Subject: Robotic case packing line for a cannery

Hello,

We are integrators fitting out a packing hall for a canned-food plant. We need a robotic case packing line that collates the products and loads them into open cartons from above. We understand that you would build about forty such lines a year, each fitted to its site.

The plant runs one product at a time. Jars are 106 mm across and 175 tall, weigh 1.25 kg and have a 40 mm neck. They go six to a carton of 370 x 250 x 280 mm, at ten cartons a minute. Cans are 58 mm across, 140 tall and 0.36 kg, and the line must pack them too. One fitter should change it over within an hour.

Each product arrives in single file on its own feed, at 900 mm height. The feeds run parallel, 1,030 mm between centres. The carton erector delivers alongside at 640 mm, and can release up to three cartons end to end.

The bay is 9 x 3.5 m, with 3.6 m clear height. The line may weigh 3.6 t, and our truck lifts 2 t at a time. There is 400 V three-phase at 63 A, and air at 6 bar. The hall is damp; machines are wiped down, never hosed. We supply the fence and the control cabinet.

The robot must carry 180 kg at its tool face, tool included, because heavier tools will follow. That face must be ISO 9409-1 with the 160 mm circle. After an emergency stop, or a loss of power or air, no jar may fall.

This is a mid-priced line: cost matters, but stoppages cost the plant more. As a packaging machine builder you won't recover the price of moulds or press dies at this volume, so please design without them.

Regards,
Projects office

# The design

**One jar a second**

Ten cartons a minute with six jars each is one jar a second. If the robot fills one carton at a time, it has 6 s for a cycle of six moves: down to the jars, up, across, down into the carton, up, back. That leaves 1 s a move and nothing for gripping. The erector can release three cartons, so I fill three at once and have 18 s. At 1.5 s a move, the moves take 9 s. The load is 18 jars, or 22.5 kg, under a gripper of about 70 kg. The rated 180 kg sizes the arm.

**An arm at the end of the lines**

The jar line and the cartons lie 2.1 m apart, with the can line between them. A gantry would have to bridge all three conveyors. They take up 3.06 m of the 3.5 m bay, which leaves about 0.2 m a side for its columns. A floor-standing arm at the end of the lines needs one foot, so I choose that.

The carton centre is 2.37 m from the waist axis. Links of 1,150 and 1,180 mm, a shoulder set 430 mm out and a wrist offset of 170 reach 2.87 m with the elbow at its 155° limit.

The jars must hang upright. A driven wrist pivot would put another motor and brake at the arm's end. Two parallelograms of rods do the same job with no drive, so four driven axes are enough.

- **Shoulder.** The payload alone asks 180 x 9.81 x 2.27 = 4.0 kN m, and the arm's own weight asks more than that again. The size 500 reducer gives 4.9 kN m. A gas balancer pulling 18 kN on a lever of up to 280 mm takes up to 5.0 kN m. I estimate that the drive is left with 4.8 kN m at worst, which is a thin margin.
- **Elbow.** The payload asks 180 x 9.81 x 1.18 = 2.1 kN m, and wrist and casting about 1.2 more. The same reducer serves.
- **Waist.** With 180 kg over the cartons I estimate 1,800 kg m². The rated 4,000 N m gives 2.2 rad/s², so the 57° from jars to cartons takes 2√(1.0/2.2) = 1.35 s.
- **Flange.** Gripper and jars have about 10 kg m², and the drive gives 400 N m.

The three large motors share one design: 43 N m x 160 x 0.8 = 5.5 kN m at the shoulder, above the reducer's rating. Each reducer brings its own main bearings.

The lower arm is a hollow ductile casting with 12 mm walls. At its slimmest, 222 x 106 mm, even 10 kN m gives about 26 MPa. Common ductile iron bears about 120 MPa in endless bending, even with a notch.

**Getting single file into lanes**

The belts run at 24 m/min, so jars that come one a second stand 400 mm apart. An eye counts them. A servo-driven divider then swings its guides to the next lane while the infeed pauses. The divider keeps 25 mm from its posts and from the lane guides, so it can't trap a finger there. Jars get two lanes, cans three. Each line has its own guides, so a change of product needs no resetting there.

One long belt would be cheaper, but then the whole queue pushes on the pick position. I use three belts in a row. A queue waits at a gate, on a belt of its own. To release a batch the belt stops, the gate lifts, and the belt runs until eyes have counted the batch. The next belt draws it away, and the gate's fingers come down in the gap behind it.

The drums are 165 mm over their lagging. Side by side they leave a valley that a 58 mm can would tip into. The belts therefore turn round 12 mm rollers on nose bars, with 17 mm from crown to crown. At 510 N a strand a drum passes about 360 N, where I estimate 240 N for a full queue. That is 360 x 0.083 = 30 N m, against 80 N m from each worm gearmotor.

**Eighteen necks, three cartons**

The queued jars touch, so nothing can grip their sides. Eighteen inflatable heads close round the necks instead, six to a plate. In the queue three jars take 318 mm, but the cartons stand 370 mm apart. The two outer plates therefore slide 50 mm on air cylinders, between pitches of 320 and 370. At the closed pitch the last jar stands 4 mm off its picker. Each plate also has a 40 mm lift.

A pair of jars across the carton measures 222.5 mm, and the carton 242 inside. A funnel with three bays dips about 43 mm into the cartons, and its sheet tips stand 227 mm apart. It lifts 200 mm to let cartons pass. Its frame hangs in rubber mounts, because its two cylinders never rise quite together.

**Making forty a year**

Without permanent moulds or press dies, the choice for each family is short.

- **Base, turret and link bracket** are grey iron, and the arms, coupler and rods ductile iron, all sand-cast. Where a pattern is drawn from the sand they carry 2° of draft, and on machined faces 3 mm of stock. The turret's crossing cavities go into printed sand, which needs no core boxes. The wrist is cast aluminium, since it rides at the arm's end.
- **Side frames** are 8 mm steel, laser-cut and coated. Lane guides, beds and drums are stainless, because wet products run along or over them.
- **Gripper plates** are aluminium, cut and milled.
- **Motor covers** are printed in nylon.

Reducers, frameless motor parts, bearings, the balancer, cylinders, valves, gearmotors, belts and chains are bought.

**Cables, assembly and service**

From a panel behind the base, nine cables and an air hose hang in a loop in the pedestal and rise through the waist reducer's 100 mm bore. Four cables end on the turret. The other six lines run inside the lower arm, and four of them go on inside the upper arm. The gripper's two lines wind three turns round the tool flange, which takes its full turn either way.

The pedestal goes down first, then base, waist reducer, turret, balancer, lower arm, upper arm, wrist and links, and last the harness. The gripper is built on the bench. The lines go up from the legs: frames, drums, beds, belts, guides, gates. The carton conveyor and funnel come last. The gripper's beam hangs from eight M8 screws and two dowels, so it comes off whole while its valves stay on the arm.

**Check against the brief**

- Ten cartons a minute: to be tested. The moves need about 9 s of 18.
- Cans: missed for now. The can line collates them, but this gripper can't pick them. They need a suction gripper as a change part, still to be designed.
- Changeover within an hour: missed for now, with only one gripper to fit. The hour is to be tested once there are two. The jar gripper is too heavy for one fitter to hold, so a wheeled stand must carry it before its screws come out. Its place has to be worked out, within the arm's reach and the stops that the waist still needs.
- Feeds and cartons: met. The belts stand at 899 mm and 1,030 apart, the chains at 638.5, and the feet adjust.
- Floor: met for the line itself, at about 7.9 x 3.06 m, as long as the controller keeps the arm over the lines. At full reach it could swing out of the bay, even within the stops that the waist is still to get. Turned 42° to the cartons, with half the gripper's beam beyond the flange, it gets 2.87 sin 42° + 0.56 = 2.5 m to the side of the waist axis, and the bay ends at about 2.2 m. Whether the hall has room for a fence out there is to be checked. Only about 0.2 m is left on each side, so people must reach the lines from outside the bay, and the buyer has yet to say whether they can.
- Height: met. With the lower arm upright and the upper arm at its limit, 1,085 + 1,150 + 1,180 sin 32° + 372 = 3.23 m.
- Mass: about 3.1 t by estimate. The heaviest lift, the arm on its pedestal, is about 1.55 t. Both to be weighed.
- 180 kg payload: to be tested, with 4.8 of 4.9 kN m used at the shoulder. The 4.8 rests on estimated weights, which must first be worked out from the castings; if they run over, the arm needs a stronger balancer.
- Tool face: met, with eleven M12 threads and a 12 mm dowel hole on the 160 mm circle, round a 100 mm recess, as ISO 9409-1 asks.
- Supply: to be tested. All 13 motors at rated power give 32 kW, about 58 A with losses, and starts ask more for a moment. That is close to the 63 A, so the draw over a whole cycle must be worked out before release. Air is 6 bar.
- No falling jars: to be tested. Latching valves and check valves hold the grip.
- Damp hall: to be tested, for rust and for water in motors, sockets and field boxes.
- Cost: not costed. The castings and bought parts must be priced before release.
- Stoppages: not shown. The lives of the wearing parts and the time to change them have to be worked out, and a long run tested.

The weak spots all stay open, and two could hurt someone. The waist, the tool flange, the elbow's angle and the upper arm's fall are limited by the controller alone, and all four need limit switches as well. People stand beside the bay, so before release the waist needs solid stops that hold at full speed with 180 kg; the gripper's reach past them sets the fence. The wrist's buffer is meant for a blow at teaching speed, which is still to be tested, but not for the elbow's full torque, so the links must be inspected after a run against it. A missed crack could let the tool swing down, so before release the arm needs limit switches that stop it short of the buffer even from full speed, at the cost of some of the upper arm's rise. The cycle lifts the upper arm to 20° and the buffer meets it at 33°; at 110° a second from the elbow and as much again from the shoulder, that is 0.06 s. The braking angle must be worked out, and whether the brakes can stop it in time is still to be tested. The model doesn't have the waist stops, the limit switches, the gripper stand or the suction gripper yet. The buyer supplies the fence, and I can give its line only once the waist stops are placed.

design.py (build123d, millimetres) builds the pieces and their assembly, and ends with product, the parts list, where each made piece names the folder of its shop programs. Part 1 of 6:

FILE: design.py
"""Robotic case packing line: two collating lines, a four-axis palletising arm with a three-head gripper, a carton conveyor with its funnel."""

import math
from collections import defaultdict, namedtuple
from contextlib import contextmanager
from functools import cache
from types import SimpleNamespace as Sizes

from build123d import *


# ---------------------------------------------------------------- standard sizes
PITCH = {3: 0.5, 4: 0.7, 5: 0.8, 6: 1, 8: 1.25, 10: 1.5, 12: 1.75, 16: 2, 20: 2.5}
TAP_DRILL = {3: 2.5, 4: 3.3, 5: 4.2, 6: 5, 8: 6.8, 10: 8.5, 12: 10.2, 16: 14, 20: 17.5}
CLEARANCE = {3: 3.4, 4: 4.5, 5: 5.5, 6: 6.6, 8: 9, 10: 11, 12: 13.5, 16: 17.5, 20: 22}
HEAD = {3: 5.5, 4: 7, 5: 8.5, 6: 10, 8: 13, 10: 16, 12: 18, 16: 24, 20: 30}  # ISO 4762
HEX_KEY = {3: 2.5, 4: 3, 5: 4, 6: 5, 8: 6, 10: 8, 12: 10, 16: 14, 20: 17}
WASHER = (8.4, 16, 1.6)  # ISO 7089 M8
DRAFT = 2  # degrees, on all castings
FIXTURE = 8  # holes that bolt a casting to the table; most are plugged afterwards
STOCK = 3  # left on cast faces that are machined
TIGHT, HUB_FIT, BEARING_FIT = 0.02, 0.05, 0.01  # interference: of dowels and magnet sleeves; of bushes; of bearing seats, k5
SLIP = 0.05  # clearance of a pilot
DOWEL_SLIP, DOWEL_SLOT = 10.03, (10.05, 3)  # a piece slides onto its two dowels by a reamed hole and a slot: its width and travel
LEAD_IN = 1  # chamfer at the mouth of a casting's fitting bores
EDGE_BREAK = 0.3  # on both faces of the thick plates whose edges a hand meets
GAUGE = 4  # reamed holes on both sides of each arm joint: a bridge gauge in the pair sets the encoder's zero
CREEP = 6  # travel of the slots in which a plastic strip grows with warmth
LUG_SHEET = 0.8  # of an earth lug, and of the serrated washer under it
CLINCH_HOLE = 8.7  # for a hardened M6 clinch nut
ARM_CONNECTOR, FIELD_CONNECTOR = 130, 103  # between the screws of rectangular connectors 24 B and 16 B

# ---------------------------------------------------------------- the arm
# Heights are above the floor; "side" is the distance from the arm's middle plane toward the levelling links.
ROBOT_X, ROBOT_Y = 7130, 515  # midway between the lines
PEDESTAL_HEIGHT, PEDESTAL_WIDTH, PEDESTAL_PLATE, PEDESTAL_WALL, PEDESTAL_BOX = 400, 880, 25, 10, 660
PEDESTAL_FACED = 2  # milled off under the base's pads after welding
BASE_HEIGHT, BASE_FOOT, BASE_FOOT_THICK, BASE_WALL = 290, 880, 40, 16
BASE_HALF, BASE_FLAT, BASE_EAVES, BASE_RING = 385, 205, 232, 640
PANEL_X, PANEL_Z, PANEL_WIDTH, PANEL_HEIGHT, PANEL_THICK = 430, 145, 280, 170, 4  # connector panel
TURRET_Z, TURRET_FLOOR, TURRET_RADIUS = 730, 55, 272
SHOULDER_OUT, SHOULDER_UP = 430, 355  # from the turret's underside
LOWER_ARM, UPPER_ARM = 1150, 1180
LOWER_LEAN, UPPER_RISE = 28, 12  # degrees: forward of upright, above level
WRIST_OUT, WRIST_DROP = 170, 250
REAR_LINK, FRONT_LINK = (600, 315), (-300, 315)  # short sides of the two parallelograms
TRUNNION = (310, 325)  # the balancer's pivot on the turret
LUG_RADIUS, LUG_ANGLE = 280, -101  # the balancer's pin on the lower arm
SHOULDER_SIDE, ELBOW_SIDE = 35, 70  # faces that carry the reducers
ARM_FACE, HEAD_FACE = 225, 200  # outer faces of the lower arm
WAIST_MOTOR_Y, WAIST_MOTOR_Z = 175, 150
PINION_Z, PINION_CLIP = 30, (1.5, 28.6, 1.6)  # the shoulder for the bearing on the waist's pinion, and its DIN 471 ring
WAIST_O_RING, O_RING_GROOVE = (85, 5), (6.6, 4)  # round the pinion's passage, squeezed by a fifth
BALANCER_SIDE, BRACKET_SIDE, BRACKET_THICK = 113.5, 332, 46
# rows of the arms: place along the link, half height, far face, near face
LOWER_ROWS = [(0, 195, 86, 222), (160, 173, 90, 222), (330, 142, 101, 222), (500, 121, 110, 222), (670, 111, 116, 222), (830, 113, 118, 222), (990, 138, 118, 222),
              (LOWER_ARM, 168, 118, 222)]
UPPER_ROWS = [(0, 166, -84, 64), (170, 150, -82, 63), (340, 123, -75, 61), (510, 99, -67, 58), (680, 82, -60, 56), (850, 74, -55, 54), (1020, 70, -52, 52), (UPPER_ARM, 67, -52, 52)]
LOWER_PARTING, UPPER_PARTING, ARM_WALL = 165, 0, 12
LOWER_PORTS, UPPER_PORTS, PORT = (340, 830), (330, 930), 70  # cable ports in the far faces
FRONT_ROD_ARCH = 85
LEAN_RANGE, RISE_RANGE, OVERRUN = (-45, 90), (-110, 32), 1  # the controller's limits on the lower and the upper arm; at all but the least rise, a buffer meets OVERRUN degrees later
BUFFER, STOP_RADIUS, STOP_LUG, STOP_TIP = (40, 15), 245, 40, 40  # the shoulder's stop: a lug on the lower arm between two horns on the turret
HORNS = [(60, 25), (70, 60)]  # thickness at root and tip: the rear horn, and the front one, which bears the arm's weight too
STOP_FOOT = (175, 290, 100)  # ties the lug to the hub and spreads its load on the wall: from, to, width
BALANCER_STROKE = (-30, 290)

# Cycloidal reducers. z = 0 is the face that carries the case; the output is toward +z.
BIG_GEAR = Sizes(flange=330, thick=35, pilot=280, sunk=50, output=250, face=51, bolts=(304, 12, 12), studs=(180, 9, 16), motor=160, ratio=160)
SMALL_GEAR = Sizes(flange=190, thick=22, pilot=150, sunk=30, output=128, face=34, bolts=(171, 8, 8), studs=(76, 6, 10), motor=95, ratio=60)
WAIST_GEAR = Sizes(flange=616, thick=25, pilot=520, sunk=80, output=480, face=45, bolts=(584, 24, 12), studs=(400, 12, 16), hollow=100, ratio=150)
WAIST_STUDS = [middle + step for middle in (48, 132, 228, 312) for step in (-12, 0, 12)]  # degrees: four groups of three, symmetric about both axes

# Servo motors inside. z = 0 is the mounting face; the shaft points to -z. clip is a DIN 472 ring: its thickness, and its groove's diameter and width.
# bore takes the stator, whose winding stands out by heads at each end; pocket is the ring in each end of the rotor: mean diameter, width, depth.
# winding is what the heads' diameters keep back from the stack's, inside and outside, and their chamfer.
# The rear shield's spigot takes the cover, and its rim lets the heads of the flange's bolts pass.
BIG_SERVO = Sizes(name="Arm motor", across=180, bore=165, spigot=150, flange=232, bolts=(208, 4, 12), ties=(175, 4, 5), rim=188, pilot=114.3, stack=120, heads=8, rotor=120, pocket=(78, 20, 50),
                  front=(35, 72, 17), rear=(25, 52, 15), seal=(32, 52), clip=(2.5, 75, 2.65), wave=0.6, nose=28, reach=50, key=8, brake=120, gear=200, draw=(8, 160), winding=(6, 8, 3))
SMALL_SERVO = Sizes(name="Wrist motor", across=110, bore=97, spigot=90, flange=150, bolts=(134, 4, 8), ties=(107, 4, 5), rim=120, pilot=80, stack=66, heads=5, rotor=72, pocket=None,
                    front=(20, 47, 14), rear=(15, 35, 11), seal=(19, 35), clip=(1.75, 49.5, 1.85), wave=0.35, nose=16, reach=40, key=5, brake=66, gear=115, draw=(5, 80), winding=(2, 7, 1))
SHIELD, LIP, WINDING_GAP, REAR_SHIELD, BRAKE, ENCODER, MOTOR_COVER, WAVE, TIE_SUNK = 18, 6, 3, 22, 32, 18, 76, 2, 10
WAVES, WAVE_SQUEEZE = 5, 0.4  # of the preload washers

# Pivots of the links inside. z = 0 is the face that carries the pin.
ROD_BEARING, MAIN_BEARING, PINION_BEARING = (35, 72, 27), (50, 80, 20), (30, 72, 19)  # 3207, 32010 and NUP 306
SEAL_ROOM = 8  # outside each open tapered bearing, for a seal 60 x 80 x 7
MAIN_SLEEVE, MAIN_SHOULDER = 56, 73  # abutments of the 32010 between a pair: its cage runs between them
END_WASHER, END_LIP = (59, 18), 6  # clamps the inner rings of a pair; the lip lies under the head of its screw
EYE, EYE_THICK, EYE_GAP, EYE_SHOULDER, PIN_SUNK = 102, 45, 6, 6, 14
COUPLER_HUB, COUPLER_PARTING = (206, 286), 252
WRIST_TIP, WRIST_FORK, WRIST_FAR, WRIST_NEAR = 60, 66, -112, 164
WRIST_SPAN, COUPLER_MOUTH = WRIST_TIP - SEAL_ROOM, COUPLER_HUB[0] - SEAL_ROOM  # the outer faces of the wrist's bearings; the sealed end of the coupler's hub
WRIST_BORE, WRIST_HEAD = 60, 9
WRIST_MOTOR_DROP = 95
TOOL_FLANGE = Sizes(d=200, thick=31, recess=100, deep=8, well=18, bolts=(160, 12, 12))  # ISO 9409-1-160-11-M12

# ---------------------------------------------------------------- the gripper; heights from the tool flange
ADAPTER, ADAPTER_ARMS = (250, 230, 25), 600  # its middle, and its length along the beam
BEAM = (1110, 120, 80)
BEAM_UNDER, RAIL_HEIGHT, HEAD_PLATE = -105, 28, 10
HEAD_PITCH, PICK_PITCH, SPREAD = 370, (106, 116.5), 50  # the heads close up by SPREAD to the pitch of the queue, and open to that of the cartons
CARRIAGE, YOKE_Z, HEAD_ROD, HEAD_RODS, STEM, TULIP = (190, 230), -330, 200, (150, 124), 147, 70
HEAD_LIFT, SEAL = 40, 1.5
VALVES_X, VALVES_Y, SHELF_Z = (35, 120, 205), -205, -130

# ---------------------------------------------------------------- the collating lines; x along them, y from each line's middle
FRAME_START, FRAME_END, FRAME_HALF, FRAME_THICK, FRAME_LOW, FRAME_TOP = -50, 5990, 280, 8, 725, 900
INSIDE = FRAME_HALF - FRAME_THICK
AXLE_Z, DRUM, DRUM_WALL, DRUM_FACE, DRUM_GAP, SHAFT = 815, 160, 4, 530, 190, 25
LAGGED, CROWN, BELT, BELT_WIDTH = 165, 1, 1.5, 510
BELT_TOP = AXLE_Z + LAGGED / 2 + BELT
NOSE_RADIUS, NOSE_GAP, BED_GAP, BED_SPLIT = 6, 17, 30, 1622  # where two belts meet they turn round the rollers of nose bars, with NOSE_GAP from crown to crown
ROLLER, ROLLER_AXLE, TAKE_UP, TAKE_UP_TRAVEL = 50, 20, Pos(-175, 5), 60  # from each driven drum; the two ends are set apart to track the belt
LEG, LEG_WALL, LEG_Y, LEG_LOW, LEG_TOP, LEG_RAIL_Z = 60, 3, 275, 95, 615, 400
POST, CROSS_ROD, BRIDGE_Z, SENSOR_Z, GATE_Z = (50, 25), 20, 1138, 992, 1068
GUIDE, GUIDE_LOW, GUIDE_TOP, GUIDE_START, LANE_EDGE = 3, 906, 966, 1485, 120
PICK_GUIDE, HUB = 8, (35, 16)  # the inner guides of the last section are thick; hubs with set screws let every guide slide on its rods for another pack
RIB, RIB_Z, RIB_SCREW = (6, 25), 930, 15
ENTRY_X, ENTRY_RODS, ENTRY_LINER, SHOE_LINER = 265, (1255, 1150), 12, 10
PORTAL_X, DECK_Z, DECK, HOOD = 1090, 1270, (124, 796, 15), (128, 800, 180)
SWING_FROM, SWING_TO, SWING_Z, SWING_TRAVEL = 375, 1005, 938, 115  # products come in single file on the middle; a shoe pushes each into its lane
SWING_SLEEVE, FINGER_GAP = (20, 480), 25  # the boxed part of a swinging guide, from its hinge; ISO 13854 gap between the divider and what stands still
SENSOR_RODS, GATE_REACH, GATE_TOP, GATE_SHIFT, GATE_LIFT = (-110, 185), 215, 1222, 50, 80
STOP_REACH, STOP_RODS, STOP_EYES = 255, (918, 978), Pos(-235, 1065)  # the two rods meet a product below and above its centre of gravity
BRACKETS_X, AXIS_LENGTH = (1510, 3850, 5300), 500
# Field boxes stand off the far side on their lugs. Each cable and hose has an M16 gland of its own in the underside; rows are distances from the frame
BOX_HEIGHT, BOX_DEPTH, BOX_OFF, GLAND_PITCH = 150, 120, 8, 32
LINE_BOX = Sizes(kind="Field box", x=2320, z=FRAME_LOW + 30, low=FRAME_LOW, length=400, columns=11, rows=(36, 68, 100))
LANE_RAIL, RAIL_LENGTH, RAIL_WIDTH, RAIL_BEVEL = 6, 1510, 64, 60
CAN, JAR = (58, 140), (106, 175)
HOOKS_X, HOOK_Z, HOOK = (1400, 2690, 3700, 4150, 5050), 20, (112, 185)  # cable hooks: their width and drop
STATIONS_X, STATION = (600, 3590), (68, 68, 52)  # emergency stops on each line's open side
# throat: the divider's guides stand this far to each side, set to their product so that it leaves within 4 mm of its lane's middle
NEAR = Sizes(name="near", y=0, lanes=3, product="Can", pitch=61, throat=47, open_side=0, queues=((4370, 14), (5660, 10)), legs=(165, 1810, 2610, 4505, 5850), drives=(2950, 4795, 5720),
             bridges=(1610, 2060, 2840, 3310, 4430, 4700, 5950), splits=(3000, 4560), beds=(1000, 2245, 3955, 5365))
FAR = Sizes(name="far", y=1030, lanes=2, product="Jar", pitch=108, throat=70, open_side=1, queues=((2780, 9), (3935, 5)), legs=(165, 1810, 2610, 4085, 5850), drives=(2950, 4415, 5720),
            bridges=(1610, 2060, 2840, 3310, 4005, 4290, 5950), splits=(3000, 4150), beds=(1000, 2245, 3700, 5160))
FIRST_DRUM = 65

# ---------------------------------------------------------------- the carton conveyor; x and y from the funnel's middle
CARTON_X, CARTON_Y, CARTON_HALF, CARTON_LOW, CARTON_TOP = 5365, -1062, 1560, 455, 638
CHAIN_X, CHAIN_Y, CHAIN_Z, SPROCKET, SPROCKET_TEETH = 1490, 105, 568, 133, 21
CHAIN, CHAIN_HINGE, CHAIN_PITCH = (82.5, 4), (42, 9.5), 38.1  # series 820
CHAIN_LINKS, SAG_RADIUS, SAGS = 168, 900, (98, 15)  # 41 mm of slack hangs below the return shoes: next to the sprockets, and between the shoes
RETURN_X, RETURN_SHOE = (200, 598), Sizes(radius=60, rise=40, width=84, cheek=4)  # the chain bends back to R40 at the least
WEAR_STRIP, STRIP_GAP, RETURN_ROD = (40, 20), 44, 20
CHAIN_TOP = CHAIN_Z + SPROCKET / 2 + CHAIN[1]
CARTON_LEGS, CARTON_LEG_Y, CARTON_TIES = 1275, 299, (200, 598, 1150)
CARTON_HOOKS = {True: (500, 1010), False: (500,)}
CARTON_BRACKETS = {True: (380, 1330), False: (380, 750, 1205)}  # on the half of a side that has the upright, and on the other
RAIL_Y, RAIL_Z = 132.5, 720
CARTON_BOX = Sizes(kind="Carton field box", x=900, z=CARTON_LOW + 30, low=CARTON_LOW, length=200, columns=4, rows=LINE_BOX.rows[1:])
CARTON_STATION = Pos(1065, 603)  # an emergency stop this far to each side of the funnel
UPRIGHT_X, UPRIGHT, UPRIGHT_LOW, SLIDE_Y, SLIDE_RODS, SLIDE_BLOCKS = 865, (215, 20, 950), 440, 245, 150, (639, 1365)
FUNNEL, FUNNEL_TUBE, FUNNEL_TOP, FUNNEL_LIFT, BAY = (1460, 440), (40, 60), 1058, 200, HEAD_PITCH
FLAP_KNEE, FLAP_TIP = 118.5, 114.25  # the tips lean in: they find a carton that lies 6 mm aside, and the rails allow 1.5
CARTON = (BAY, 250, 280)  # the erector upstream sends the cartons in threes

# ---------------------------------------------------------------- air cylinders; cap is the length ahead of the bore
PISTON = 8
SPREAD_AIR = Sizes(bore=32, rod=12, stroke=SPREAD, cap=30, body=(40, 40, 130))
LIFT_AIR = Sizes(bore=40, rod=16, stroke=HEAD_LIFT, cap=10)
SHIFT_AIR = Sizes(bore=20, rod=12, stroke=GATE_SHIFT, cap=10, body=(44, 68, 200))
GATE_AIR = Sizes(bore=25, rod=12, stroke=GATE_LIFT, cap=10, body=(46, 52, 115))
STOPPER_AIR = Sizes(bore=32, rod=16, stroke=40, cap=10, body=(50, 56, 80))
STOPPER_SUNK, STOPPER_PIN = 10, 42  # its nose lies below the chains: the pin stands 32 above them, and draws back to 8 below
FUNNEL_AIR = Sizes(bore=50, rod=20, stroke=FUNNEL_LIFT, cap=115, body=(64, 64, 373), shoulder=37, thread=32)  # ISO 15552, 67 longer for its rod lock; rod end M16 x 1.5

# ================================================================ features
# A spot is a Location on a face, with +z pointing out of the material. Holes and their screws share their spots.
UP, DOWN = Rot(0, 0, 0), Rot(180, 0, 0)
FRONT, BACK = Rot(90, 0, 0), Rot(-90, 0, 0)  # +z toward -y, toward +y
RIGHT, LEFT = Rot(0, 90, 0), Rot(0, -90, 0)  # +z toward +x, toward -x
ON, UNDER = (Align.CENTER, Align.CENTER, Align.MIN), (Align.CENTER, Align.CENTER, Align.MAX)
# A machined face or bore of a casting: size is a diameter or (length, width); over is the part of its height that is stock above the mouth.
Seat = namedtuple("Seat", "floor size height cored fits over", defaults=(0, False, 0))
Slot = namedtuple("Slot", "spot width depth travel", defaults=(CREEP,))  # along the spot's x
Groove = namedtuple("Groove", "spot d width depth")  # a ring in a face; d is that of its middle


def polar(radius, angle):
    return radius * math.cos(math.radians(angle)), radius * math.sin(math.radians(angle))


def lift(z):
    return Pos(0, 0, z)


def circle_of(pattern, at=UP, start=0, facing=UP):
    """Spots on a bolt circle; pattern starts with its diameter and count."""
    return [at * Pos(*polar(pattern[0] / 2, start + 360 * k / pattern[1])) * facing for k in range(pattern[1])]


def grid_of(dx, dy, at=UP):
    """Spots at the corners of a rectangle; a side of 0 gives a pair."""
    return [at * Pos(x, y) for x in sorted({-dx / 2, dx / 2}) for y in sorted({-dy / 2, dy / 2})]


def drilled(spots, d, depth):
    with Locations(*spots):
        Cylinder(d / 2, depth, align=UNDER, mode=Mode.SUBTRACT)


def tapped(spots, d, depth):
    """Blind threads, with the tap drill's run-out."""
    drilled(spots, TAP_DRILL[d], depth + 3 * PITCH[d])
    drilled(spots, d, depth)


def greased(spots, depth):
    """Ways into a grease room, tapped for their plugs."""
    drilled(spots, TAP_DRILL[12], depth)
    drilled(spots, 12, 14)


def cleared(spots, d, depth, sunk=0):
    """Clearance holes for screws of size d; sunk is the depth of their counterbores."""
    drilled(spots, CLEARANCE[d], depth)
    if sunk:
        drilled(spots, HEAD[d] + (2 if d > 6 else 1), sunk)


def bolted(points, at=UP):
    """Fixture holes right through, along the z of at."""
    drilled([at * Pos(x, y, 1000) for x, y in points], FIXTURE, 2000)


def machined(seats):
    for seat in seats:
        with Locations(seat.floor):
            if isinstance(seat.size, tuple):
                Box(*seat.size, seat.height, align=ON, mode=Mode.SUBTRACT)
            else:
                Cylinder(seat.size / 2, seat.height, align=ON, mode=Mode.SUBTRACT)
        if seat.fits:
            with Locations(seat.floor * lift(seat.height - seat.over)):
                Cone(seat.size / 2, seat.size / 2 + LEAD_IN, LEAD_IN, align=UNDER, mode=Mode.SUBTRACT)


def grooved(groove):
    inside, outside = groove.d - groove.width, groove.d + groove.width
    add(turned((inside, 0), (outside, 0), (outside, -groove.depth), (inside, -groove.depth), at=groove.spot), mode=Mode.SUBTRACT)


def gauged(at, *places):
    """Radial gauge holes about the z of at; a place is (angle, radius, z)."""
    drilled([at * Rot(0, 0, angle) * Pos(radius + 2, 0, z) * RIGHT for angle, radius, z in places], GAUGE, 11)


def slotted(slots):
    for slot in slots:
        with BuildSketch(Plane(slot.spot)) as sketch:
            SlotCenterToCenter(slot.travel, slot.width)
        extrude(sketch.sketch, amount=-slot.depth, mode=Mode.SUBTRACT)


def dowel_slot(spot, depth):
    """Takes up the scatter in the distance of two dowels."""
    width, travel = DOWEL_SLOT
    return Slot(spot, width, depth, travel)


def creep_slots(spots, d, depth, sunk):
    """Counterbored slots for screws of size d."""
    return [Slot(spot, width, deep) for width, deep in ((HEAD[d] + (2 if d > 6 else 1), sunk), (CLEARANCE[d], depth)) for spot in spots]


def outline(corners, plane=Plane.XY):
    """A face through corners (x, y) or (x, y, radius)."""
    with BuildSketch() as sketch:
        Polygon(*[c[:2] for c in corners], align=None)
        for x, y, radius in (c for c in corners if len(c) > 2):
            fillet(sketch.vertices().sort_by_distance((x, y, 0))[0], radius)
    face = sketch.faces()[0]
    return plane * (face if face.normal_at().Z > 0 else -face)


def turned(*steps, at=UP):
    """A solid of revolution about z through (diameter, z) or (diameter, z, chamfer)."""
    points = []
    for before, here, after in zip(steps[-1:] + steps[:-1], steps, steps[1:] + steps[:1]):
        corner = Vector(here[0] / 2, 0, here[1])
        points += [corner + (Vector(p[0] / 2, 0, p[1]) - corner).normalized() * here[2] for p in (before, after)] if len(here) > 2 else [corner]
    return at * Solid.revolve(Face(Wire.make_polygon(points)), 360, Axis.Z)


def ring(inside, outside, z0, z1, edge=0.5):
    return turned((inside, z0, edge), (outside, z0, edge), (outside, z1, edge), (inside, z1, edge))


def boss(x, y, d, z0, z1, parting, edge=3):
    """A cast round from z0 to z1, d across at the parting."""
    top, bottom = (d - 2 * abs(z - parting) * math.tan(math.radians(DRAFT)) for z in (z1, z0))
    middle = [(d, parting)] if z0 < parting < z1 else []
    return turned((0, z0), (bottom, z0, edge), *middle, (top, z1, edge), (0, z1), at=Pos(x, y))


def slab(corners, z0, z1, parting, edge=0):
    """A cast prism from z0 to z1 that leans in from its outline at the parting."""
    face = outline(corners, Plane.XY.offset(parting))
    with BuildPart() as part:
        for z in (z0, z1):
            if z != parting:
                extrude(face, abs(z - parting), dir=(0, 0, z - parting), taper=DRAFT)
        if edge:
            fillet([e for e in part.edges() if abs(e.center().Z - parting) > 1 and e.bounding_box().size.Z < 0.01], edge)
    return part.part


def limb(rows, parting, corner, wall=0):
    """A cast arm lofted along x through rounded, drafted sections; with wall, the room inside it."""
    sections = []
    for x, half, far, near in rows:
        half, far, near = half - wall, far + wall, near - wall
        top, bottom = (half - abs(z - parting) * math.tan(math.radians(DRAFT)) for z in (near, far))
        corners = [(half, parting), (top, near, corner), (-top, near, corner), (-half, parting), (-bottom, far, corner), (bottom, far, corner)]
        sections.append(outline(corners, Plane.YZ.offset(x)).outer_wire())
    return Solid.make_loft(sections)


def octagon(half, flat=None, radius=0):
    flat = flat or half * math.tan(math.pi / 8)
    corners = [(half, -flat), (half, flat), (flat, half), (-flat, half), (-half, flat), (-half, -flat), (-flat, -half), (flat, -half)]
    return [(*c, radius) for c in corners] if radius else corners


def oblong(x0, x1, y0, y1, radius):
    return [(x0, y0, radius), (x1, y0, radius), (x1, y1, radius), (x0, y1, radius)]


def threads(spots, d, depth, male=False, pitch=None):
    """The threads of a bought piece, from each spot inward."""
    return [{"male": male, "d": d, "pitch": pitch or PITCH[d], "from": list(s.position), "to": list((s * lift(-depth)).position)} for s in spots]


# ================================================================ standard parts
def make_screw(d, length):
    with BuildPart() as part:
        add(turned((0, -length), (d, -length, d / 12), (d, 0), (HEAD[d], 0), (HEAD[d], d, d / 10), (0, d)))
        with BuildSketch(Plane.XY.offset(d)):
            RegularPolygon(HEX_KEY[d] / 2, 6, major_radius=False)
        extrude(amount=-0.55 * d, mode=Mode.SUBTRACT)
    return part.part


def make_dowel(d, length):
    with BuildPart() as part:
        add(turned((0, 0), (d, 0, d / 10), (d, length, d / 10), (0, length)))
    return part.part


def make_bearing_ring(size, inner):
    """The inner ring carries the row of balls, which runs in the outer ring's groove."""
    bore, outside, width = size
    gap = 0 if inner else 0.04
    race, balls = (bore + k * (outside - bore) + 2 * gap for k in (0.32, 0.72))
    low, high, seat = width / 4 - gap, 3 * width / 4 + gap, bore if inner else outside
    with BuildPart() as part:
        add(turned((seat, 0, 0.5), (race, 0), (race, low), (balls, low), (balls, high), (race, high), (race, width), (seat, width, 0.5)))
    return part.part


def make_circlip(groove, edge, thick):
    """DIN 471 or 472 as it sits, on z = 0: from the diameter of its groove to that of its free edge, with an eye each side of the gap."""
    middle, eye = (groove + 3 * edge) / 8, abs(groove - edge) / 4
    with BuildPart() as part:
        with BuildSketch():
            Circle(max(groove, edge) / 2)
            Circle(min(groove, edge) / 2, mode=Mode.SUBTRACT)
            with Locations((middle, 0)):
                Rectangle(middle, 4 * eye, mode=Mode.SUBTRACT)
            with Locations(*[polar(middle, side * math.degrees(2.5 * eye / middle)) for side in (-1, 1)]):
                Circle(eye)
                Circle(1, mode=Mode.SUBTRACT)
        extrude(amount=thick)
    return part.part


def make_shaft_seal(shaft, outside):
    """DIN 3760, 7 wide, from z = -4 to 3; its open side, toward -z, faces the grease."""
    lip = shaft - 0.04
    with BuildPart() as part:
        add(turned((lip, -1), (lip, 0), (shaft + 4, 3), (outside + 0.2, 3, 0.5), (outside + 0.2, -4, 0.5), (outside - 4, -4), (outside - 4, 1), (shaft + 5, 1)))
    return part.part


def make_o_ring(bore, cord):
    with BuildPart() as part:
        Torus((bore + cord) / 2, cord / 2)
    return part.part


def make_key(width, length):
    """DIN 6885 A: lies along x, on z = 0."""
    with BuildPart() as part:
        with BuildSketch():
            SlotOverall(length, width)
        extrude(amount=min(width, 7))
    return part.part


def keyway(spot, width, length):
    with BuildSketch(Plane(spot)) as slot:
        SlotOverall(length, width)
    extrude(slot.sketch, amount=width, mode=Mode.SUBTRACT)


def make_hex_screw(d, length, flats, head):
    with BuildPart() as part:
        add(turned((0, -length), (d, -length, d / 12), (d, 0), (0, 0)))
        with BuildSketch():
            RegularPolygon(flats / 2, 6, major_radius=False)
        extrude(amount=head)
    return part.part


def make_washer(bore, outside, thick):
    with BuildPart() as part:
        add(ring(bore, outside, 0, thick, 0.1))
    return part.part


def make_buffer():
    d, height = BUFFER
    with BuildPart() as part:
        add(turned((0, -16), (10, -16, 1), (10, 0), (d, 0), (d, height, 3), (0, height)))
    return part.part


def make_socket(thread, nut):
    """A keyed round panel socket with its plug; its fine thread points to -z."""
    with BuildPart() as part:
        add(turned((0, -8), (thread, -8, 0.5), (thread, 0), (thread + 5, 0), (thread + 5, 4), (nut - 4, 4), (nut - 4, 10), (nut, 10, 1), (nut, 24, 1), (nut - 5, 24), (0.6 * nut, 34), (0, 34)))
    return part.part


def connector_spots(length, at=UP):
    return grid_of(length, 32, at)


def make_power_connector(length):
    """A rectangular bulkhead housing with its hood, EN 175301-801; length lies between its screws: 103 for size 16 B, 130 for 24 B."""
    with BuildPart() as part:
        for x, y, z0, z1 in ((length + 10, 43, 0, 4), (length - 10, 43, 4, 27), (length - 14, 39, 27, 29), (length - 10, 43, 29, 85)):
            extrude(outline(oblong(-x / 2, x / 2, -y / 2, y / 2, 4), Plane.XY.offset(z0)), z1 - z0)
        add(turned((0, 85), (34, 85), (34, 105, 3), (0, 105)))
        cleared(connector_spots(length, lift(4)), 4, 4)
    return part.part


def make_nut(flats, d, height):
    with BuildPart() as part:
        with BuildSketch():
            RegularPolygon(flats / 2, 6, major_radius=False, rotation=30)
            Circle(d / 2, mode=Mode.SUBTRACT)
        extrude(amount=height)
    return part.part


def make_clinch_nut():
    with BuildPart() as part:
        add(turned((6, -0.9), (CLINCH_HOLE, -0.9), (CLINCH_HOLE, 0), (11, 0), (11, 4), (6, 4)))
    return part.part


def make_lock_washer(d):
    with BuildPart() as part:
        add(ring(d + 0.3, 2 * d, 0, LUG_SHEET, 0.1))
    return part.part


def barrel_spot(d):
    """Where the wire enters a lug."""
    return Pos(0, d + 3, 10)


def make_earth_lug(d):
    """A ring terminal with an upright crimp barrel."""
    _, y, top = barrel_spot(d).position
    with BuildPart() as part:
        Cylinder(d, LUG_SHEET, align=ON)
        with Locations((0, y / 2)):
            Box(4, y, LUG_SHEET, align=ON)
        with Locations((0, y)):
            Cylinder(2.2, top, align=ON)
        drilled([lift(LUG_SHEET)], d + 0.3, LUG_SHEET)
    return part.part


def make_grub_screw(d, length):
    with BuildPart() as part:
        add(turned((0, -length), (d, -length, d / 10), (d, 0), (0, 0)))
        with BuildSketch():
            RegularPolygon(d / 4, 6, major_radius=False)
        extrude(amount=-d / 2, mode=Mode.SUBTRACT)
    return part.part


def make_blanking_plug():
    with BuildPart() as part:
        add(turned((0, -7), (FIXTURE + 0.4, -7, 1), (FIXTURE + 0.4, 0), (0, 0)))
    return part.part


def make_grommet(hole, bore, length):
    """Its collar stands on z = 0."""
    with BuildPart() as part:
        add(turned((bore, -length, 1), (hole, -length, 1), (hole, 0), (hole + 8, 0), (hole + 8, 4, 1), (bore, 4, 1)))
    return part.part


def make_air_coupling():
    with BuildPart() as part:
        add(turned((8, -6), (20, -6, 0.5), (20, 0), (26, 0), (26, 5), (22, 5), (22, 14), (25, 14, 1), (25, 38, 1), (8, 38)))
    return part.part


def folded(path, thick, plane, radius=None):
    """The section of a sheet bent along path, which runs through the middle of its thickness."""
    radius = radius or (thick if thick < 3 else thick + 1)
    points = [Vector(*p) for p in path]
    ways = [(b - a).normalized() for a, b in zip(points, points[1:])]
    left, right = [], []
    for point, a, b in zip(points, ways[:1] + ways, ways + ways[-1:]):
        out = Vector(-a.Y - b.Y, a.X + b.X) * (thick / 2 / (1 + a.dot(b)))
        turn = a.cross(b).Z
        for side, sign in ((left, 1), (right, -1)):
            corner = point + out * sign
            side.append((corner.X, corner.Y, radius if turn * sign > 0 else radius + thick) if abs(turn) > 1e-6 else (corner.X, corner.Y))
    return outline(left + right[::-1], plane)


def square_tube(width, height, wall, length):
    """Along z from 0."""
    with BuildPart() as part:
        with BuildSketch():
            RectangleRounded(width, height, 2 * wall)
            RectangleRounded(width - 2 * wall, height - 2 * wall, wall, mode=Mode.SUBTRACT)
        extrude(amount=length)
    return part.part


def make_tube(d, wall, length):
    with BuildPart() as part:
        Cylinder(d / 2, length, align=ON)
        drilled([lift(length)], d - 2 * wall, length)
    return part.part


def make_rod(d, length, thread, both_ends=True):
    """Bright bar along z from 0, tapped at both ends, or at the top alone."""
    with BuildPart() as part:
        Cylinder(d / 2, length, align=ON)
        tapped([lift(length), DOWN][: 1 + both_ends], thread, 2.5 * thread + 1)
    return part.part


def make_bush(rod, length):
    """A flanged plain bush; the flange stands on z = 0. Pressing it in closes its bore by 0.04."""
    bore, seat = rod + 0.1, rod + 6 + HUB_FIT
    with BuildPart() as part:
        add(turned((bore, -length, 0.5), (seat, -length, 0.8), (seat, 0), (rod + 14, 0, 0.5), (rod + 14, 16, 0.5), (bore, 16, 0.5)))
    return part.part


def cylinder_body(c, spots, screw, through=0, guides=()):
    """An air cylinder's barrel from z = -length to 0; its rod comes out toward +z."""
    width, depth, length = c.body
    with BuildPart() as part:
        extrude(outline(oblong(-width / 2, width / 2, -depth / 2, depth / 2, 5), Plane.XY.offset(-length)), length)
        drilled([UP], c.rod + 0.1, c.cap)
        drilled([lift(-c.cap)], c.bore + 0.1, c.stroke + PISTON + 0.2)
        for spot in guides:
            drilled([spot], 10.1, length)
        if through:
            cleared(spots, screw, through)
        else:
            drilled(spots, screw, 2 * screw + 2)
    return part.part


def piston(c, outside, retracted):
    """The rod up to z = outside, with its piston at one end of the stroke."""
    top = -c.cap - 0.1 - c.stroke * retracted
    return turned((0, top - PISTON), (c.bore, top - PISTON), (c.bore, top), (c.rod, top), (c.rod, outside), (0, outside))


def make_piston_rod(c, outside, retracted=False):
    with BuildPart() as part:
        add(piston(c, outside, retracted))
        drilled([lift(outside)], 6, 15)
    return part.part


# ================================================================ servo motors inside
def stack_ends(s):
    start = SHIELD + LIP + WINDING_GAP + s.heads
    return start, start + s.stack


def housing_end(s):
    return stack_ends(s)[1] + s.heads + WINDING_GAP + LIP


def tie_spots(s, z, facing=UP):
    return circle_of(s.ties, lift(z), 22.5, facing)


def brake_spots(s, z):
    return circle_of((s.brake - 14, 3), lift(z), 30)


def encoder_spots(z):
    return circle_of((50, 2), lift(z))


def cover_spots(s, across):
    """On two flats of the cover, level with the rear shield's pilot."""
    return [Rot(0, 0, a) * Pos(across / 2, 0, housing_end(s) + REAR_SHIELD - 5) * RIGHT for a in (90, 270)]


def socket_spots(s):
    """For power and brake, and for the encoder."""
    return [Pos(s.spigot / 2 + 6, 0, housing_end(s) + z) * RIGHT for z in (37, 72)]


def lead_spot(s):
    """Where the winding's leads pass the rear shield."""
    return Pos((s.spigot + s.brake) / 4, 0, housing_end(s) + REAR_SHIELD)


def earth_spot(s):
    return Rot(0, 0, -28) * lead_spot(s)


def key_spots(s):
    """The floors of the shaft's keyways: for the input gear, and for the brake's hub."""
    deep = 4 if s.key == 8 else 3
    return [Pos(d / 2 - deep, 0, z) * RIGHT for d, z in ((s.nose, 18 - s.reach), (s.rear[0], housing_end(s) + REAR_SHIELD + 13))]


def draw_spot(s):
    """Under the head of the screw that draws the input gear against the shaft's shoulder."""
    return lift(s.draw[0] + 1 - s.gear) * DOWN


def clip_groove(s):
    """Diameter and both flanks of the groove whose circlip holds the front bearing to its shoulder, with 0.05 of end play."""
    thick, d, width = s.clip
    flank = SHIELD + LIP + thick + SLIP
    return d, flank - width, flank


def make_front_shield(s):
    (_, outside, width), (groove, z0, z1) = s.front, clip_groove(s)
    top, hub = SHIELD + LIP, math.ceil(z1) + 3
    with BuildPart() as part:
        add(turned((s.seal[1], -4, 0.5), (s.pilot - SLIP, -4, 0.8), (s.pilot - SLIP, 0), (s.flange, 0, 1), (s.flange, SHIELD, 1), (s.bore - 0.1, SHIELD), (s.bore - 0.1, top, 0.8),
                   (outside + 9, top), (outside + 9, hub, 0.5), (outside, hub, 0.5), (outside, z1), (groove, z1), (groove, z0), (outside, z0),
                   (outside, top - width), (outside - 8, top - width), (outside - 8, top - width - 1), (s.seal[1], top - width - 1)))
        cleared(circle_of(s.bolts, lift(SHIELD), 45), s.bolts[2], SHIELD)
        cleared(tie_spots(s, 0, DOWN), s.ties[2], SHIELD, TIE_SUNK)
    return part.part


def make_motor_housing(s):
    with BuildPart() as part:
        extrude(outline(octagon(s.across / 2), Plane.XY.offset(SHIELD)), housing_end(s) - SHIELD)
        drilled([lift(housing_end(s))], s.bore, housing_end(s))
        tapped(tie_spots(s, housing_end(s)) + tie_spots(s, SHIELD, DOWN), s.ties[2], 17)
    return part.part


def make_stator(s):
    (z0, z1), outside, bore = stack_ends(s), s.bore - 0.1, s.rotor + 2
    low, high, (tips, yoke, edge) = z0 - s.heads, z1 + s.heads, s.winding
    with BuildPart() as part:
        add(turned((bore, z0), (bore + tips, z0), (bore + tips, low, edge), (outside - yoke, low, edge), (outside - yoke, z0), (outside, z0),
                   (outside, z1), (outside - yoke, z1), (outside - yoke, high, edge), (bore + tips, high, edge), (bore + tips, z1), (bore, z1)))
    return part.part


def make_rotor(s):
    z0, z1 = stack_ends(s)
    with BuildPart() as part:
        add(ring(s.front[0] + 3, s.rotor, z0, z1))
        if s.pocket:
            for face in (lift(z0) * DOWN, lift(z1)):
                grooved(Groove(face, *s.pocket))
    return part.part


def journals(s):
    """Diameter and ends of the shaft's ground rounds: the seal's hardened track, which the front bearing passes clear of, and the two bearing seats."""
    top, end = SHIELD + LIP, housing_end(s)
    step = top - s.front[2] - 1
    return [(s.seal[0], -6, step - (s.front[0] - s.seal[0])), (s.front[0] + BEARING_FIT, step, top), (s.rear[0] + BEARING_FIT, end - LIP, end + REAR_SHIELD + BRAKE - 2)]


def make_rotor_shaft(s):
    front, rear, end = s.front[0], s.rear[0], housing_end(s)
    (track, z0, z1), (journal, z2, z3), _ = journals(s)
    collar, seat, shoulder, brake = front + 6, front + 3 + TIGHT, stack_ends(s)[0], end + REAR_SHIELD + BRAKE
    with BuildPart() as part:
        add(turned((0, -s.reach), (s.nose - 0.02, -s.reach, 1), (s.nose - 0.02, z0), (track, z0, 0.5), (track, z1), (journal, z2), (journal, z3), (collar, z3, 0.5),
                   (collar, shoulder, 0.5), (seat, shoulder), (seat, end - LIP - 2, 0.5), (rear + 6, end - LIP - 2), (rear + 6, end - LIP, 0.3),
                   (rear + BEARING_FIT, end - LIP), (rear + BEARING_FIT, brake - 2, 0.8), (10 - SLIP, brake - 2), (10 - SLIP, brake + ENCODER - 4, 0.5), (0, brake + ENCODER - 4)))
        for spot in key_spots(s):
            keyway(spot, s.key, 28)
        tapped([lift(-s.reach) * DOWN], s.draw[0], 2.5 * s.draw[0] + 2)
    return part.part


def make_rear_shield(s):
    _, outside, width = s.rear
    z, top = housing_end(s), housing_end(s) + REAR_SHIELD
    with BuildPart() as part:
        add(turned((outside, z - LIP, 0.5), (s.bore - 0.1, z - LIP, 0.8), (s.bore - 0.1, z), (s.rim, z, 0.5), (s.rim, z + 12, 0.5), (s.spigot, z + 12), (s.spigot, top, 0.8),
                   (outside - 8, top, 0.5), (outside - 8, z - LIP + width + WAVE), (outside, z - LIP + width + WAVE)))
        cleared(tie_spots(s, z + 12), s.ties[2], 12, s.ties[2] + 0.5)
        tapped(brake_spots(s, top), 5, 11)
        tapped(cover_spots(s, s.spigot), 4, 8)
        tapped([earth_spot(s)], 4, 11)
        drilled([lead_spot(s)], 7, REAR_SHIELD + LIP)
    return part.part


def make_wave_washer(s):
    """Preloads both bearings, with 160 N in the arm's motors and 120 N in the wrist's; it stands WAVE_SQUEEZE higher than its room."""
    r, rise, steps = s.rear[1] / 2, (WAVE + WAVE_SQUEEZE - s.wave) / 2, 8 * WAVES
    rims = [Edge.make_spline([Vector(*polar(radius, 360 * k / steps), rise * (1 - math.cos(math.tau * WAVES * k / steps))) for k in range(steps)], periodic=True)
            for radius in (r - 4, r - 0.3)]
    with BuildPart() as part:
        add(Solid.extrude(Face.make_surface_from_curves(*rims), (0, 0, s.wave)))
    return part.part


def make_brake(s):
    z, bore = housing_end(s) + REAR_SHIELD, s.rear[0] + 13
    with BuildPart() as part:
        add(turned((bore, z), (s.brake, z, 1), (s.brake, z + BRAKE, 1), (bore, z + BRAKE), (bore, z + 12.2), (s.brake - 26, z + 12.2), (s.brake - 26, z + 5.8), (bore, z + 5.8)))
        cleared(brake_spots(s, z + BRAKE), 5, BRAKE, 6)
        drilled(encoder_spots(z + BRAKE), 3, 8)
    return part.part


def make_brake_disc(s):
    z, bore = housing_end(s) + REAR_SHIELD, s.rear[0]
    with BuildPart() as part:
        add(ring(bore + SLIP, bore + 12.8, z + 1, z + 24))
        add(ring(bore + 4, s.brake - 28, z + 6, z + 12))
        with Locations((bore / 2, 0, z)):
            Box(s.key - 1, s.key, 25, align=ON, mode=Mode.SUBTRACT)
    return part.part


def make_encoder():
    with BuildPart() as part:
        add(turned((18.2, 0), (58, 0), (58, 3), (42, 3), (42, ENCODER, 1), (0, ENCODER), (0, 15), (18.2, 15), (18.2, 9.3), (36, 9.3), (36, 6.7), (18.2, 6.7)))
        cleared(encoder_spots(3), 3, 3)
    return part.part


def make_encoder_disc():
    with BuildPart() as part:
        add(ring(10, 18, 1, 13, 0.3))
        add(ring(14, 34, 7, 9, 0.3))
    return part.part


def make_motor_cover(s):
    z, half = housing_end(s) + 12, s.spigot / 2 + 6
    with BuildPart() as part:
        extrude(outline(octagon(half, radius=6), Plane.XY.offset(z)), MOTOR_COVER)
        chamfer(part.edges().group_by(Axis.Z)[-1], 3)
        drilled([lift(z) * DOWN], s.spigot + 0.6, REAR_SHIELD - 12)
        extrude(outline(octagon(half - 4, radius=2), Plane.XY.offset(z + REAR_SHIELD - 12)), MOTOR_COVER - REAR_SHIELD + 8, mode=Mode.SUBTRACT)
        cleared(cover_spots(s, 2 * half), 4, 8)
        for spot, thread in zip(socket_spots(s), (20, 16)):
            drilled([spot], thread + 0.5, 5)
    return part.part


# ================================================================ reducers inside
def gear_bolts(g, z):
    return circle_of(g.bolts, lift(z), 180 / g.bolts[1])


def gear_studs(g, at):
    return [at * Pos(*polar(g.studs[0] / 2, a)) for a in WAIST_STUDS] if g is WAIST_GEAR else circle_of(g.studs, at)


def make_reducer_case(g):
    bore = g.output + 0.2
    with BuildPart() as part:
        add(turned((bore, -g.sunk), (g.pilot - SLIP, -g.sunk, 1), (g.pilot - SLIP, 0), (g.flange, 0, 1), (g.flange, g.thick, 1), (bore, g.thick),
                   (bore, 10.2), (bore + 8, 10.2), (bore + 8, -10.2), (bore, -10.2)))
        cleared(gear_bolts(g, g.thick), g.bolts[2], g.thick, 0 if g is WAIST_GEAR else g.bolts[2] + 1)
    return part.part


def make_reducer_output(g, s):
    with BuildPart() as part:
        add(turned((0, 2 - g.sunk), (g.output - SLIP, 2 - g.sunk, 1), (g.output - SLIP, -10), (g.output + 7, -10), (g.output + 7, 10), (g.output - SLIP, 10),
                   (g.output - SLIP, g.face, 1), (0, g.face)))
        drilled(gear_studs(g, lift(g.face)), g.studs[2], 2 * g.studs[2])
        if g is WAIST_GEAR:
            drilled([lift(g.face)], g.hollow, g.face + g.sunk)
            drilled([Pos(0, WAIST_MOTOR_Y, g.face)], s.nose + 4, 62)
        else:
            drilled([lift(-g.sunk) * DOWN], s.nose + 4, g.sunk + s.gear - g.motor + 2)
    return part.part


def make_input_gear(s, carried=False):
    """On the motor's axis: a keyed sleeve, and the pinion that reaches into the reducer. The waist's is carried by a bearing, between a shoulder and a circlip."""
    stem, neck = s.nose + 2, -s.reach - 10
    shank = [(stem, neck), (stem, -s.gear, 1)]
    if carried:
        seat, high, (_, groove, width) = PINION_BEARING[0] + BEARING_FIT, PINION_Z - WAIST_MOTOR_Z, PINION_CLIP
        low, teeth = high - PINION_BEARING[2], stem - 0.1
        shank = [(stem + 8, neck), (stem + 8, high, 0.5), (seat, high), (seat, low), (groove, low), (groove, low - width), (teeth, low - width), (teeth, -s.gear, 1)]
    with BuildPart() as part:
        add(turned((s.nose, -6, 0.3), (s.nose + 16, -6, 1), (s.nose + 16, neck, 2), *shank, (0, -s.gear), (0, -s.reach - 2), (s.nose, -s.reach - 2)))
        with Locations((s.nose / 2, 0, -6)):
            Box(s.key - 1, s.key, s.reach - 6, align=UNDER, mode=Mode.SUBTRACT)
        cleared([lift(-s.gear) * DOWN], s.draw[0], s.gear, s.draw[0] + 1)
    return part.part


def gear_seats(g, s, at):
    """In the housing of a joint: the faces and pilots for the reducer and, opposite, for its motor."""
    motor = at * lift(-g.motor) * DOWN
    return [Seat(at, g.flange + 24, STOCK + 1, g.pilot - 8), Seat(at * lift(-g.sunk - 2), g.pilot, g.sunk + 2, g.pilot - 24, True),
            Seat(motor, s.flange + 8, STOCK + 1, s.pilot - 8), Seat(motor * lift(-8), s.pilot, 8, s.pilot - 14, True)]


def gear_room(g, s, at, beyond=STOCK):
    """The cored grease room between reducer and motor."""
    wall = 34 if g is BIG_GEAR else 22
    return turned((0, beyond), (g.pilot - 6, beyond), (g.pilot - 8, -g.sunk + 1), (g.pilot - 22, -g.sunk + 1), (g.pilot - 26, wall - g.motor, 14), (s.pilot - 12, wall - g.motor),
                  (s.pilot - 12, -g.motor - beyond), (0, -g.motor - beyond), at=at)


def gear_holes(g, s, at):
    tapped([at * p for p in gear_bolts(g, 0)], g.bolts[2], 26 if g is BIG_GEAR else 20)
    tapped(circle_of(s.bolts, at * lift(-g.motor) * DOWN, 45), s.bolts[2], 1.5 * s.bolts[2] + 3)


# ================================================================ pivots inside
def cap_spots(at, circle=86):
    return circle_of((circle, 3), at, 90)


def pin_seats(at):
    return [Seat(at, EYE + 14, STOCK + 1), Seat(at * lift(-PIN_SUNK - 1), ROD_BEARING[0], PIN_SUNK + 1, 0, True)]


def pin_hole(at):
    tapped([at * lift(-PIN_SUNK - 1)], 12, 26)


def eye_seats(at):
    """at lies on the eye's face toward the pin's carrier, +z toward the cap."""
    outside, top = ROD_BEARING[1], at * lift(EYE_THICK)
    return [Seat(top, EYE + 14, STOCK + 1, 50), Seat(at * lift(EYE_SHOULDER), outside, EYE_THICK - EYE_SHOULDER, 50, True),
            Seat(at * DOWN, EYE + 14, STOCK + 1, 50), Seat(at * lift(EYE_SHOULDER + 1) * DOWN, outside - 10, EYE_SHOULDER + 1, 50)]


def make_pivot_pin():
    d, top = ROD_BEARING[0] - 0.02, EYE_GAP + EYE_SHOULDER + ROD_BEARING[2]
    with BuildPart() as part:
        add(turned((13.5, -PIN_SUNK, 0.5), (d, -PIN_SUNK, 1), (d, top), (44, top, 0.5), (44, top + 6, 0.5), (20, top + 6, 0.5), (20, top - 7), (13.5, top - 7)))
    return part.part


def make_pivot_spacer():
    with BuildPart() as part:
        add(ring(ROD_BEARING[0] + 0.2, 45, 0, EYE_GAP + EYE_SHOULDER))
    return part.part


def make_pivot_cap():
    d, deep = ROD_BEARING[1] - 0.1, EYE_THICK - EYE_SHOULDER - ROD_BEARING[2]
    with BuildPart() as part:
        add(turned((0, 0), (62, 0), (62, -deep, 0.5), (d, -deep, 0.5), (d, 0), (EYE - 2, 0, 0.5), (EYE - 2, 9, 1.5), (0, 9)))
        cleared(cap_spots(lift(9)), 5, 9, 5.5)
    return part.part


def main_seats(x, z0, z1, face, capped=False):
    """Two seats with a shoulder between them, in a hub from z0 to z1; each takes a bearing and its seal, unless a cap shuts the end at z1."""
    _, outside, width = MAIN_BEARING
    ends = ((Pos(x, 0, z1), width if capped else width + SEAL_ROOM), (Pos(x, 0, z0) * DOWN, width + SEAL_ROOM))
    return [seat for end, deep in ends for seat in (Seat(end, face, STOCK + 1, 64), Seat(end * lift(-deep), outside, deep, 64, True))]


AXLE_FLANGE, AXLE_PILOT = (166, 180), 260
AXLE_SPOTS = circle_of((236, 6), start=30)


def make_elbow_axle():
    """Shuts the well of the elbow's screws and carries the coupler."""
    (z0, z1), d = AXLE_FLANGE, MAIN_BEARING[0] - 0.02
    with BuildPart() as part:
        add(turned((0, z0), (AXLE_PILOT - 0.2, z0, 1), (AXLE_PILOT - 0.2, z1, 1), (WRIST_BORE, z1), (WRIST_BORE, COUPLER_HUB[0], 1), (d, COUPLER_HUB[0]), (d, COUPLER_HUB[1] - 1, 1),
                   (0, COUPLER_HUB[1] - 1)))
        cleared([lift(z1) * s for s in AXLE_SPOTS], 8, z1 - z0)
        tapped([lift(COUPLER_HUB[1] - 1)], 12, 26)
    return part.part

def make_end_washer():
    (d, thick), sunk = END_WASHER, HEAD[12] + 2
    with BuildPart() as part:
        add(turned((CLEARANCE[12], 0, 0.5), (d, 0, 0.5), (d, thick, 1), (sunk, thick, 0.5), (sunk, END_LIP), (CLEARANCE[12], END_LIP)))
    return part.part


def make_coupler_cap():
    with BuildPart() as part:
        add(turned((0, 19), (72, 19), (72, 0, 0.5), (112, 0, 0.5), (112, 23, 3), (0, 23)))
        cleared(cap_spots(lift(23), 96), 5, 23, 5.5)
    return part.part


def head_spots(z):
    return circle_of((84, 6), lift(z))


def make_wrist_shaft():
    """Its head is screwed to the near cheek. The end screw clamps the bearings against its shoulder, through a spacer that slides in the far cheek."""
    d, journal, top = MAIN_BEARING[0] - 0.02, WRIST_BORE - 0.03, WRIST_NEAR + WRIST_HEAD
    with BuildPart() as part:
        add(turned((0, WRIST_FAR + 1), (d, WRIST_FAR + 1, 1.5), (d, WRIST_SPAN), (journal, WRIST_SPAN, 1), (journal, WRIST_NEAR),
                   (98, WRIST_NEAR, 0.5), (98, top, 1), (0, top)))
        tapped([lift(WRIST_FAR + 1) * DOWN], 12, 26)
        cleared(head_spots(top), 5, WRIST_HEAD, 5.5)
    return part.part


def make_wrist_spacer():
    with BuildPart() as part:
        add(ring(MAIN_BEARING[0] + 0.02, WRIST_BORE - 0.03, 0, -WRIST_FAR - WRIST_SPAN, 0.8))
    return part.part


def make_sleeve(length):
    """Between the inner rings of a pair of tapered bearings; it is lapped to suit the pair, and so sets its preload."""
    with BuildPart() as part:
        add(ring(MAIN_BEARING[0] + 0.2, MAIN_SLEEVE, 0, length))
    return part.part


def make_trunnion_bush():
    """Its bore is E7, and closes to 50.03 when it is pressed in."""
    with BuildPart() as part:
        add(turned((50.07, -30, 0.5), (60 + HUB_FIT, -30, 1), (60 + HUB_FIT, 0), (76, 0, 0.5), (76, 5, 0.5), (50.07, 5, 0.5)))
    return part.part


# ================================================================ pedestal and base
FOOT_SPOTS = [Rot(0, 0, a) * Pos(x, y) for a in (0, 90, 180, 270) for x, y in ((400, 330), (330, 400))]
PANEL = Location(Plane((PANEL_X, 0, PANEL_Z), x_dir=(0, 1, 0), z_dir=(1, 0, 0)))
PANEL_SPOTS = grid_of(PANEL_WIDTH - 24, PANEL_HEIGHT - 24)
PANEL_POWER, PANEL_SIGNAL, PANEL_AIR, PANEL_BUS, PANEL_CELL = Pos(-42, -34), Pos(52, -34), Pos(93, -34), Pos(93, 24), Pos(-90, 24)
BOARD_SIZE, BOARD_AT = (130, 56), Pos(0, 24)
BOARD_SPOTS = grid_of(BOARD_SIZE[0] - 10, BOARD_SIZE[1] - 10)
BASE_EARTH = Pos(413, 180, BASE_FOOT_THICK)  # takes the cabinet's earth lead
ENCODER_HEADERS, CABINET_HEADER, CELL_HEADER = [Pos(24 * k - 36, -19) for k in range(4)], Pos(28, 19), Pos(-42, 10)
PADS, PAD, PAD_HEIGHT = grid_of(724, 724), 140, 4
BASE_DOWELS = grid_of(790, 790)[::3]
BASE_SLIP, BASE_SLOT = 16.03, Slot(BASE_DOWELS[0] * Rot(0, 0, 45) * DOWN, 16.05, 32, DOWEL_SLOT[1])  # the base slides onto them by a reamed hole and a slot that points at it
FLOOR_BOLTS = grid_of(PEDESTAL_BOX - 80, PEDESTAL_BOX - 80)  # inside the box: they hold the floor plate while its edges are broken
PEDESTAL_SEATS = [Seat(pad * lift(PEDESTAL_PLATE - PEDESTAL_FACED), PAD + 6, PEDESTAL_FACED) for pad in PADS]
TOOL_BORE, ARM_BORE, WAIST_BORE = 20, 40, 50  # of the clamps round two, six and ten cables
BASE_CLAMP = Pos(235, 0, PEDESTAL_FACED)


def clamp_axis(bore):
    """The height of a block clamp's bore, which runs along x."""
    return bore / 2 + 10


def clamp_spots(bore, at=UP):
    return grid_of(0, bore + 16, at)


def make_cable_clamp(bore):
    with BuildPart() as part:
        Box(30, bore + 32, bore + 18, align=ON)
        drilled([Pos(15, 0, clamp_axis(bore)) * RIGHT], bore, 30)
        cleared(clamp_spots(bore, lift(bore + 18)), 6, bore + 18)
    return part.part


def make_pedestal_plate(top):
    with BuildPart() as part:
        extrude(outline(oblong(*[s * PEDESTAL_WIDTH / 2 for s in (-1, 1, -1, 1)], 30)), PEDESTAL_PLATE)
        face = lift(PEDESTAL_PLATE)
        drilled([face], 400 if top else 520, PEDESTAL_PLATE)
        drilled([face * s for s in FOOT_SPOTS], 20 if top else 24, PEDESTAL_PLATE)
        if top:
            machined(PEDESTAL_SEATS)
            bolted(BASE_BOLTS)
            drilled([face * s for s in BASE_DOWELS], 16, PEDESTAL_PLATE)
            tapped(clamp_spots(WAIST_BORE, face * lift(-PEDESTAL_FACED) * BASE_CLAMP), 6, 15)
        else:
            drilled([face * s for s in FLOOR_BOLTS], FIXTURE, PEDESTAL_PLATE)
    return part.part


def make_pedestal_wall():
    with BuildPart() as part:
        Box(PEDESTAL_BOX - PEDESTAL_WALL, PEDESTAL_HEIGHT + PEDESTAL_FACED - 2 * PEDESTAL_PLATE, PEDESTAL_WALL, align=ON)
    return part.part


def base_shell(wall=0):
    half, flat = BASE_HALF - wall, BASE_FLAT - wall * 0.4
    rows = ((PAD_HEIGHT, half + 2, flat + 1), (BASE_EAVES - wall * 0.6, half - 6, flat - 2), (BASE_HEIGHT - 18 - wall * 1.5, half - 62, flat - 68))
    return Solid.make_loft([outline(octagon(h, f, 24 - wall / 2), Plane.XY.offset(z)).outer_wire() for z, h, f in rows], ruled=True)


BASE_BOLTS = [(a * x, b * y) for x, y in ((415, 230), (230, 415)) for a in (-1, 1) for b in (-1, 1)]
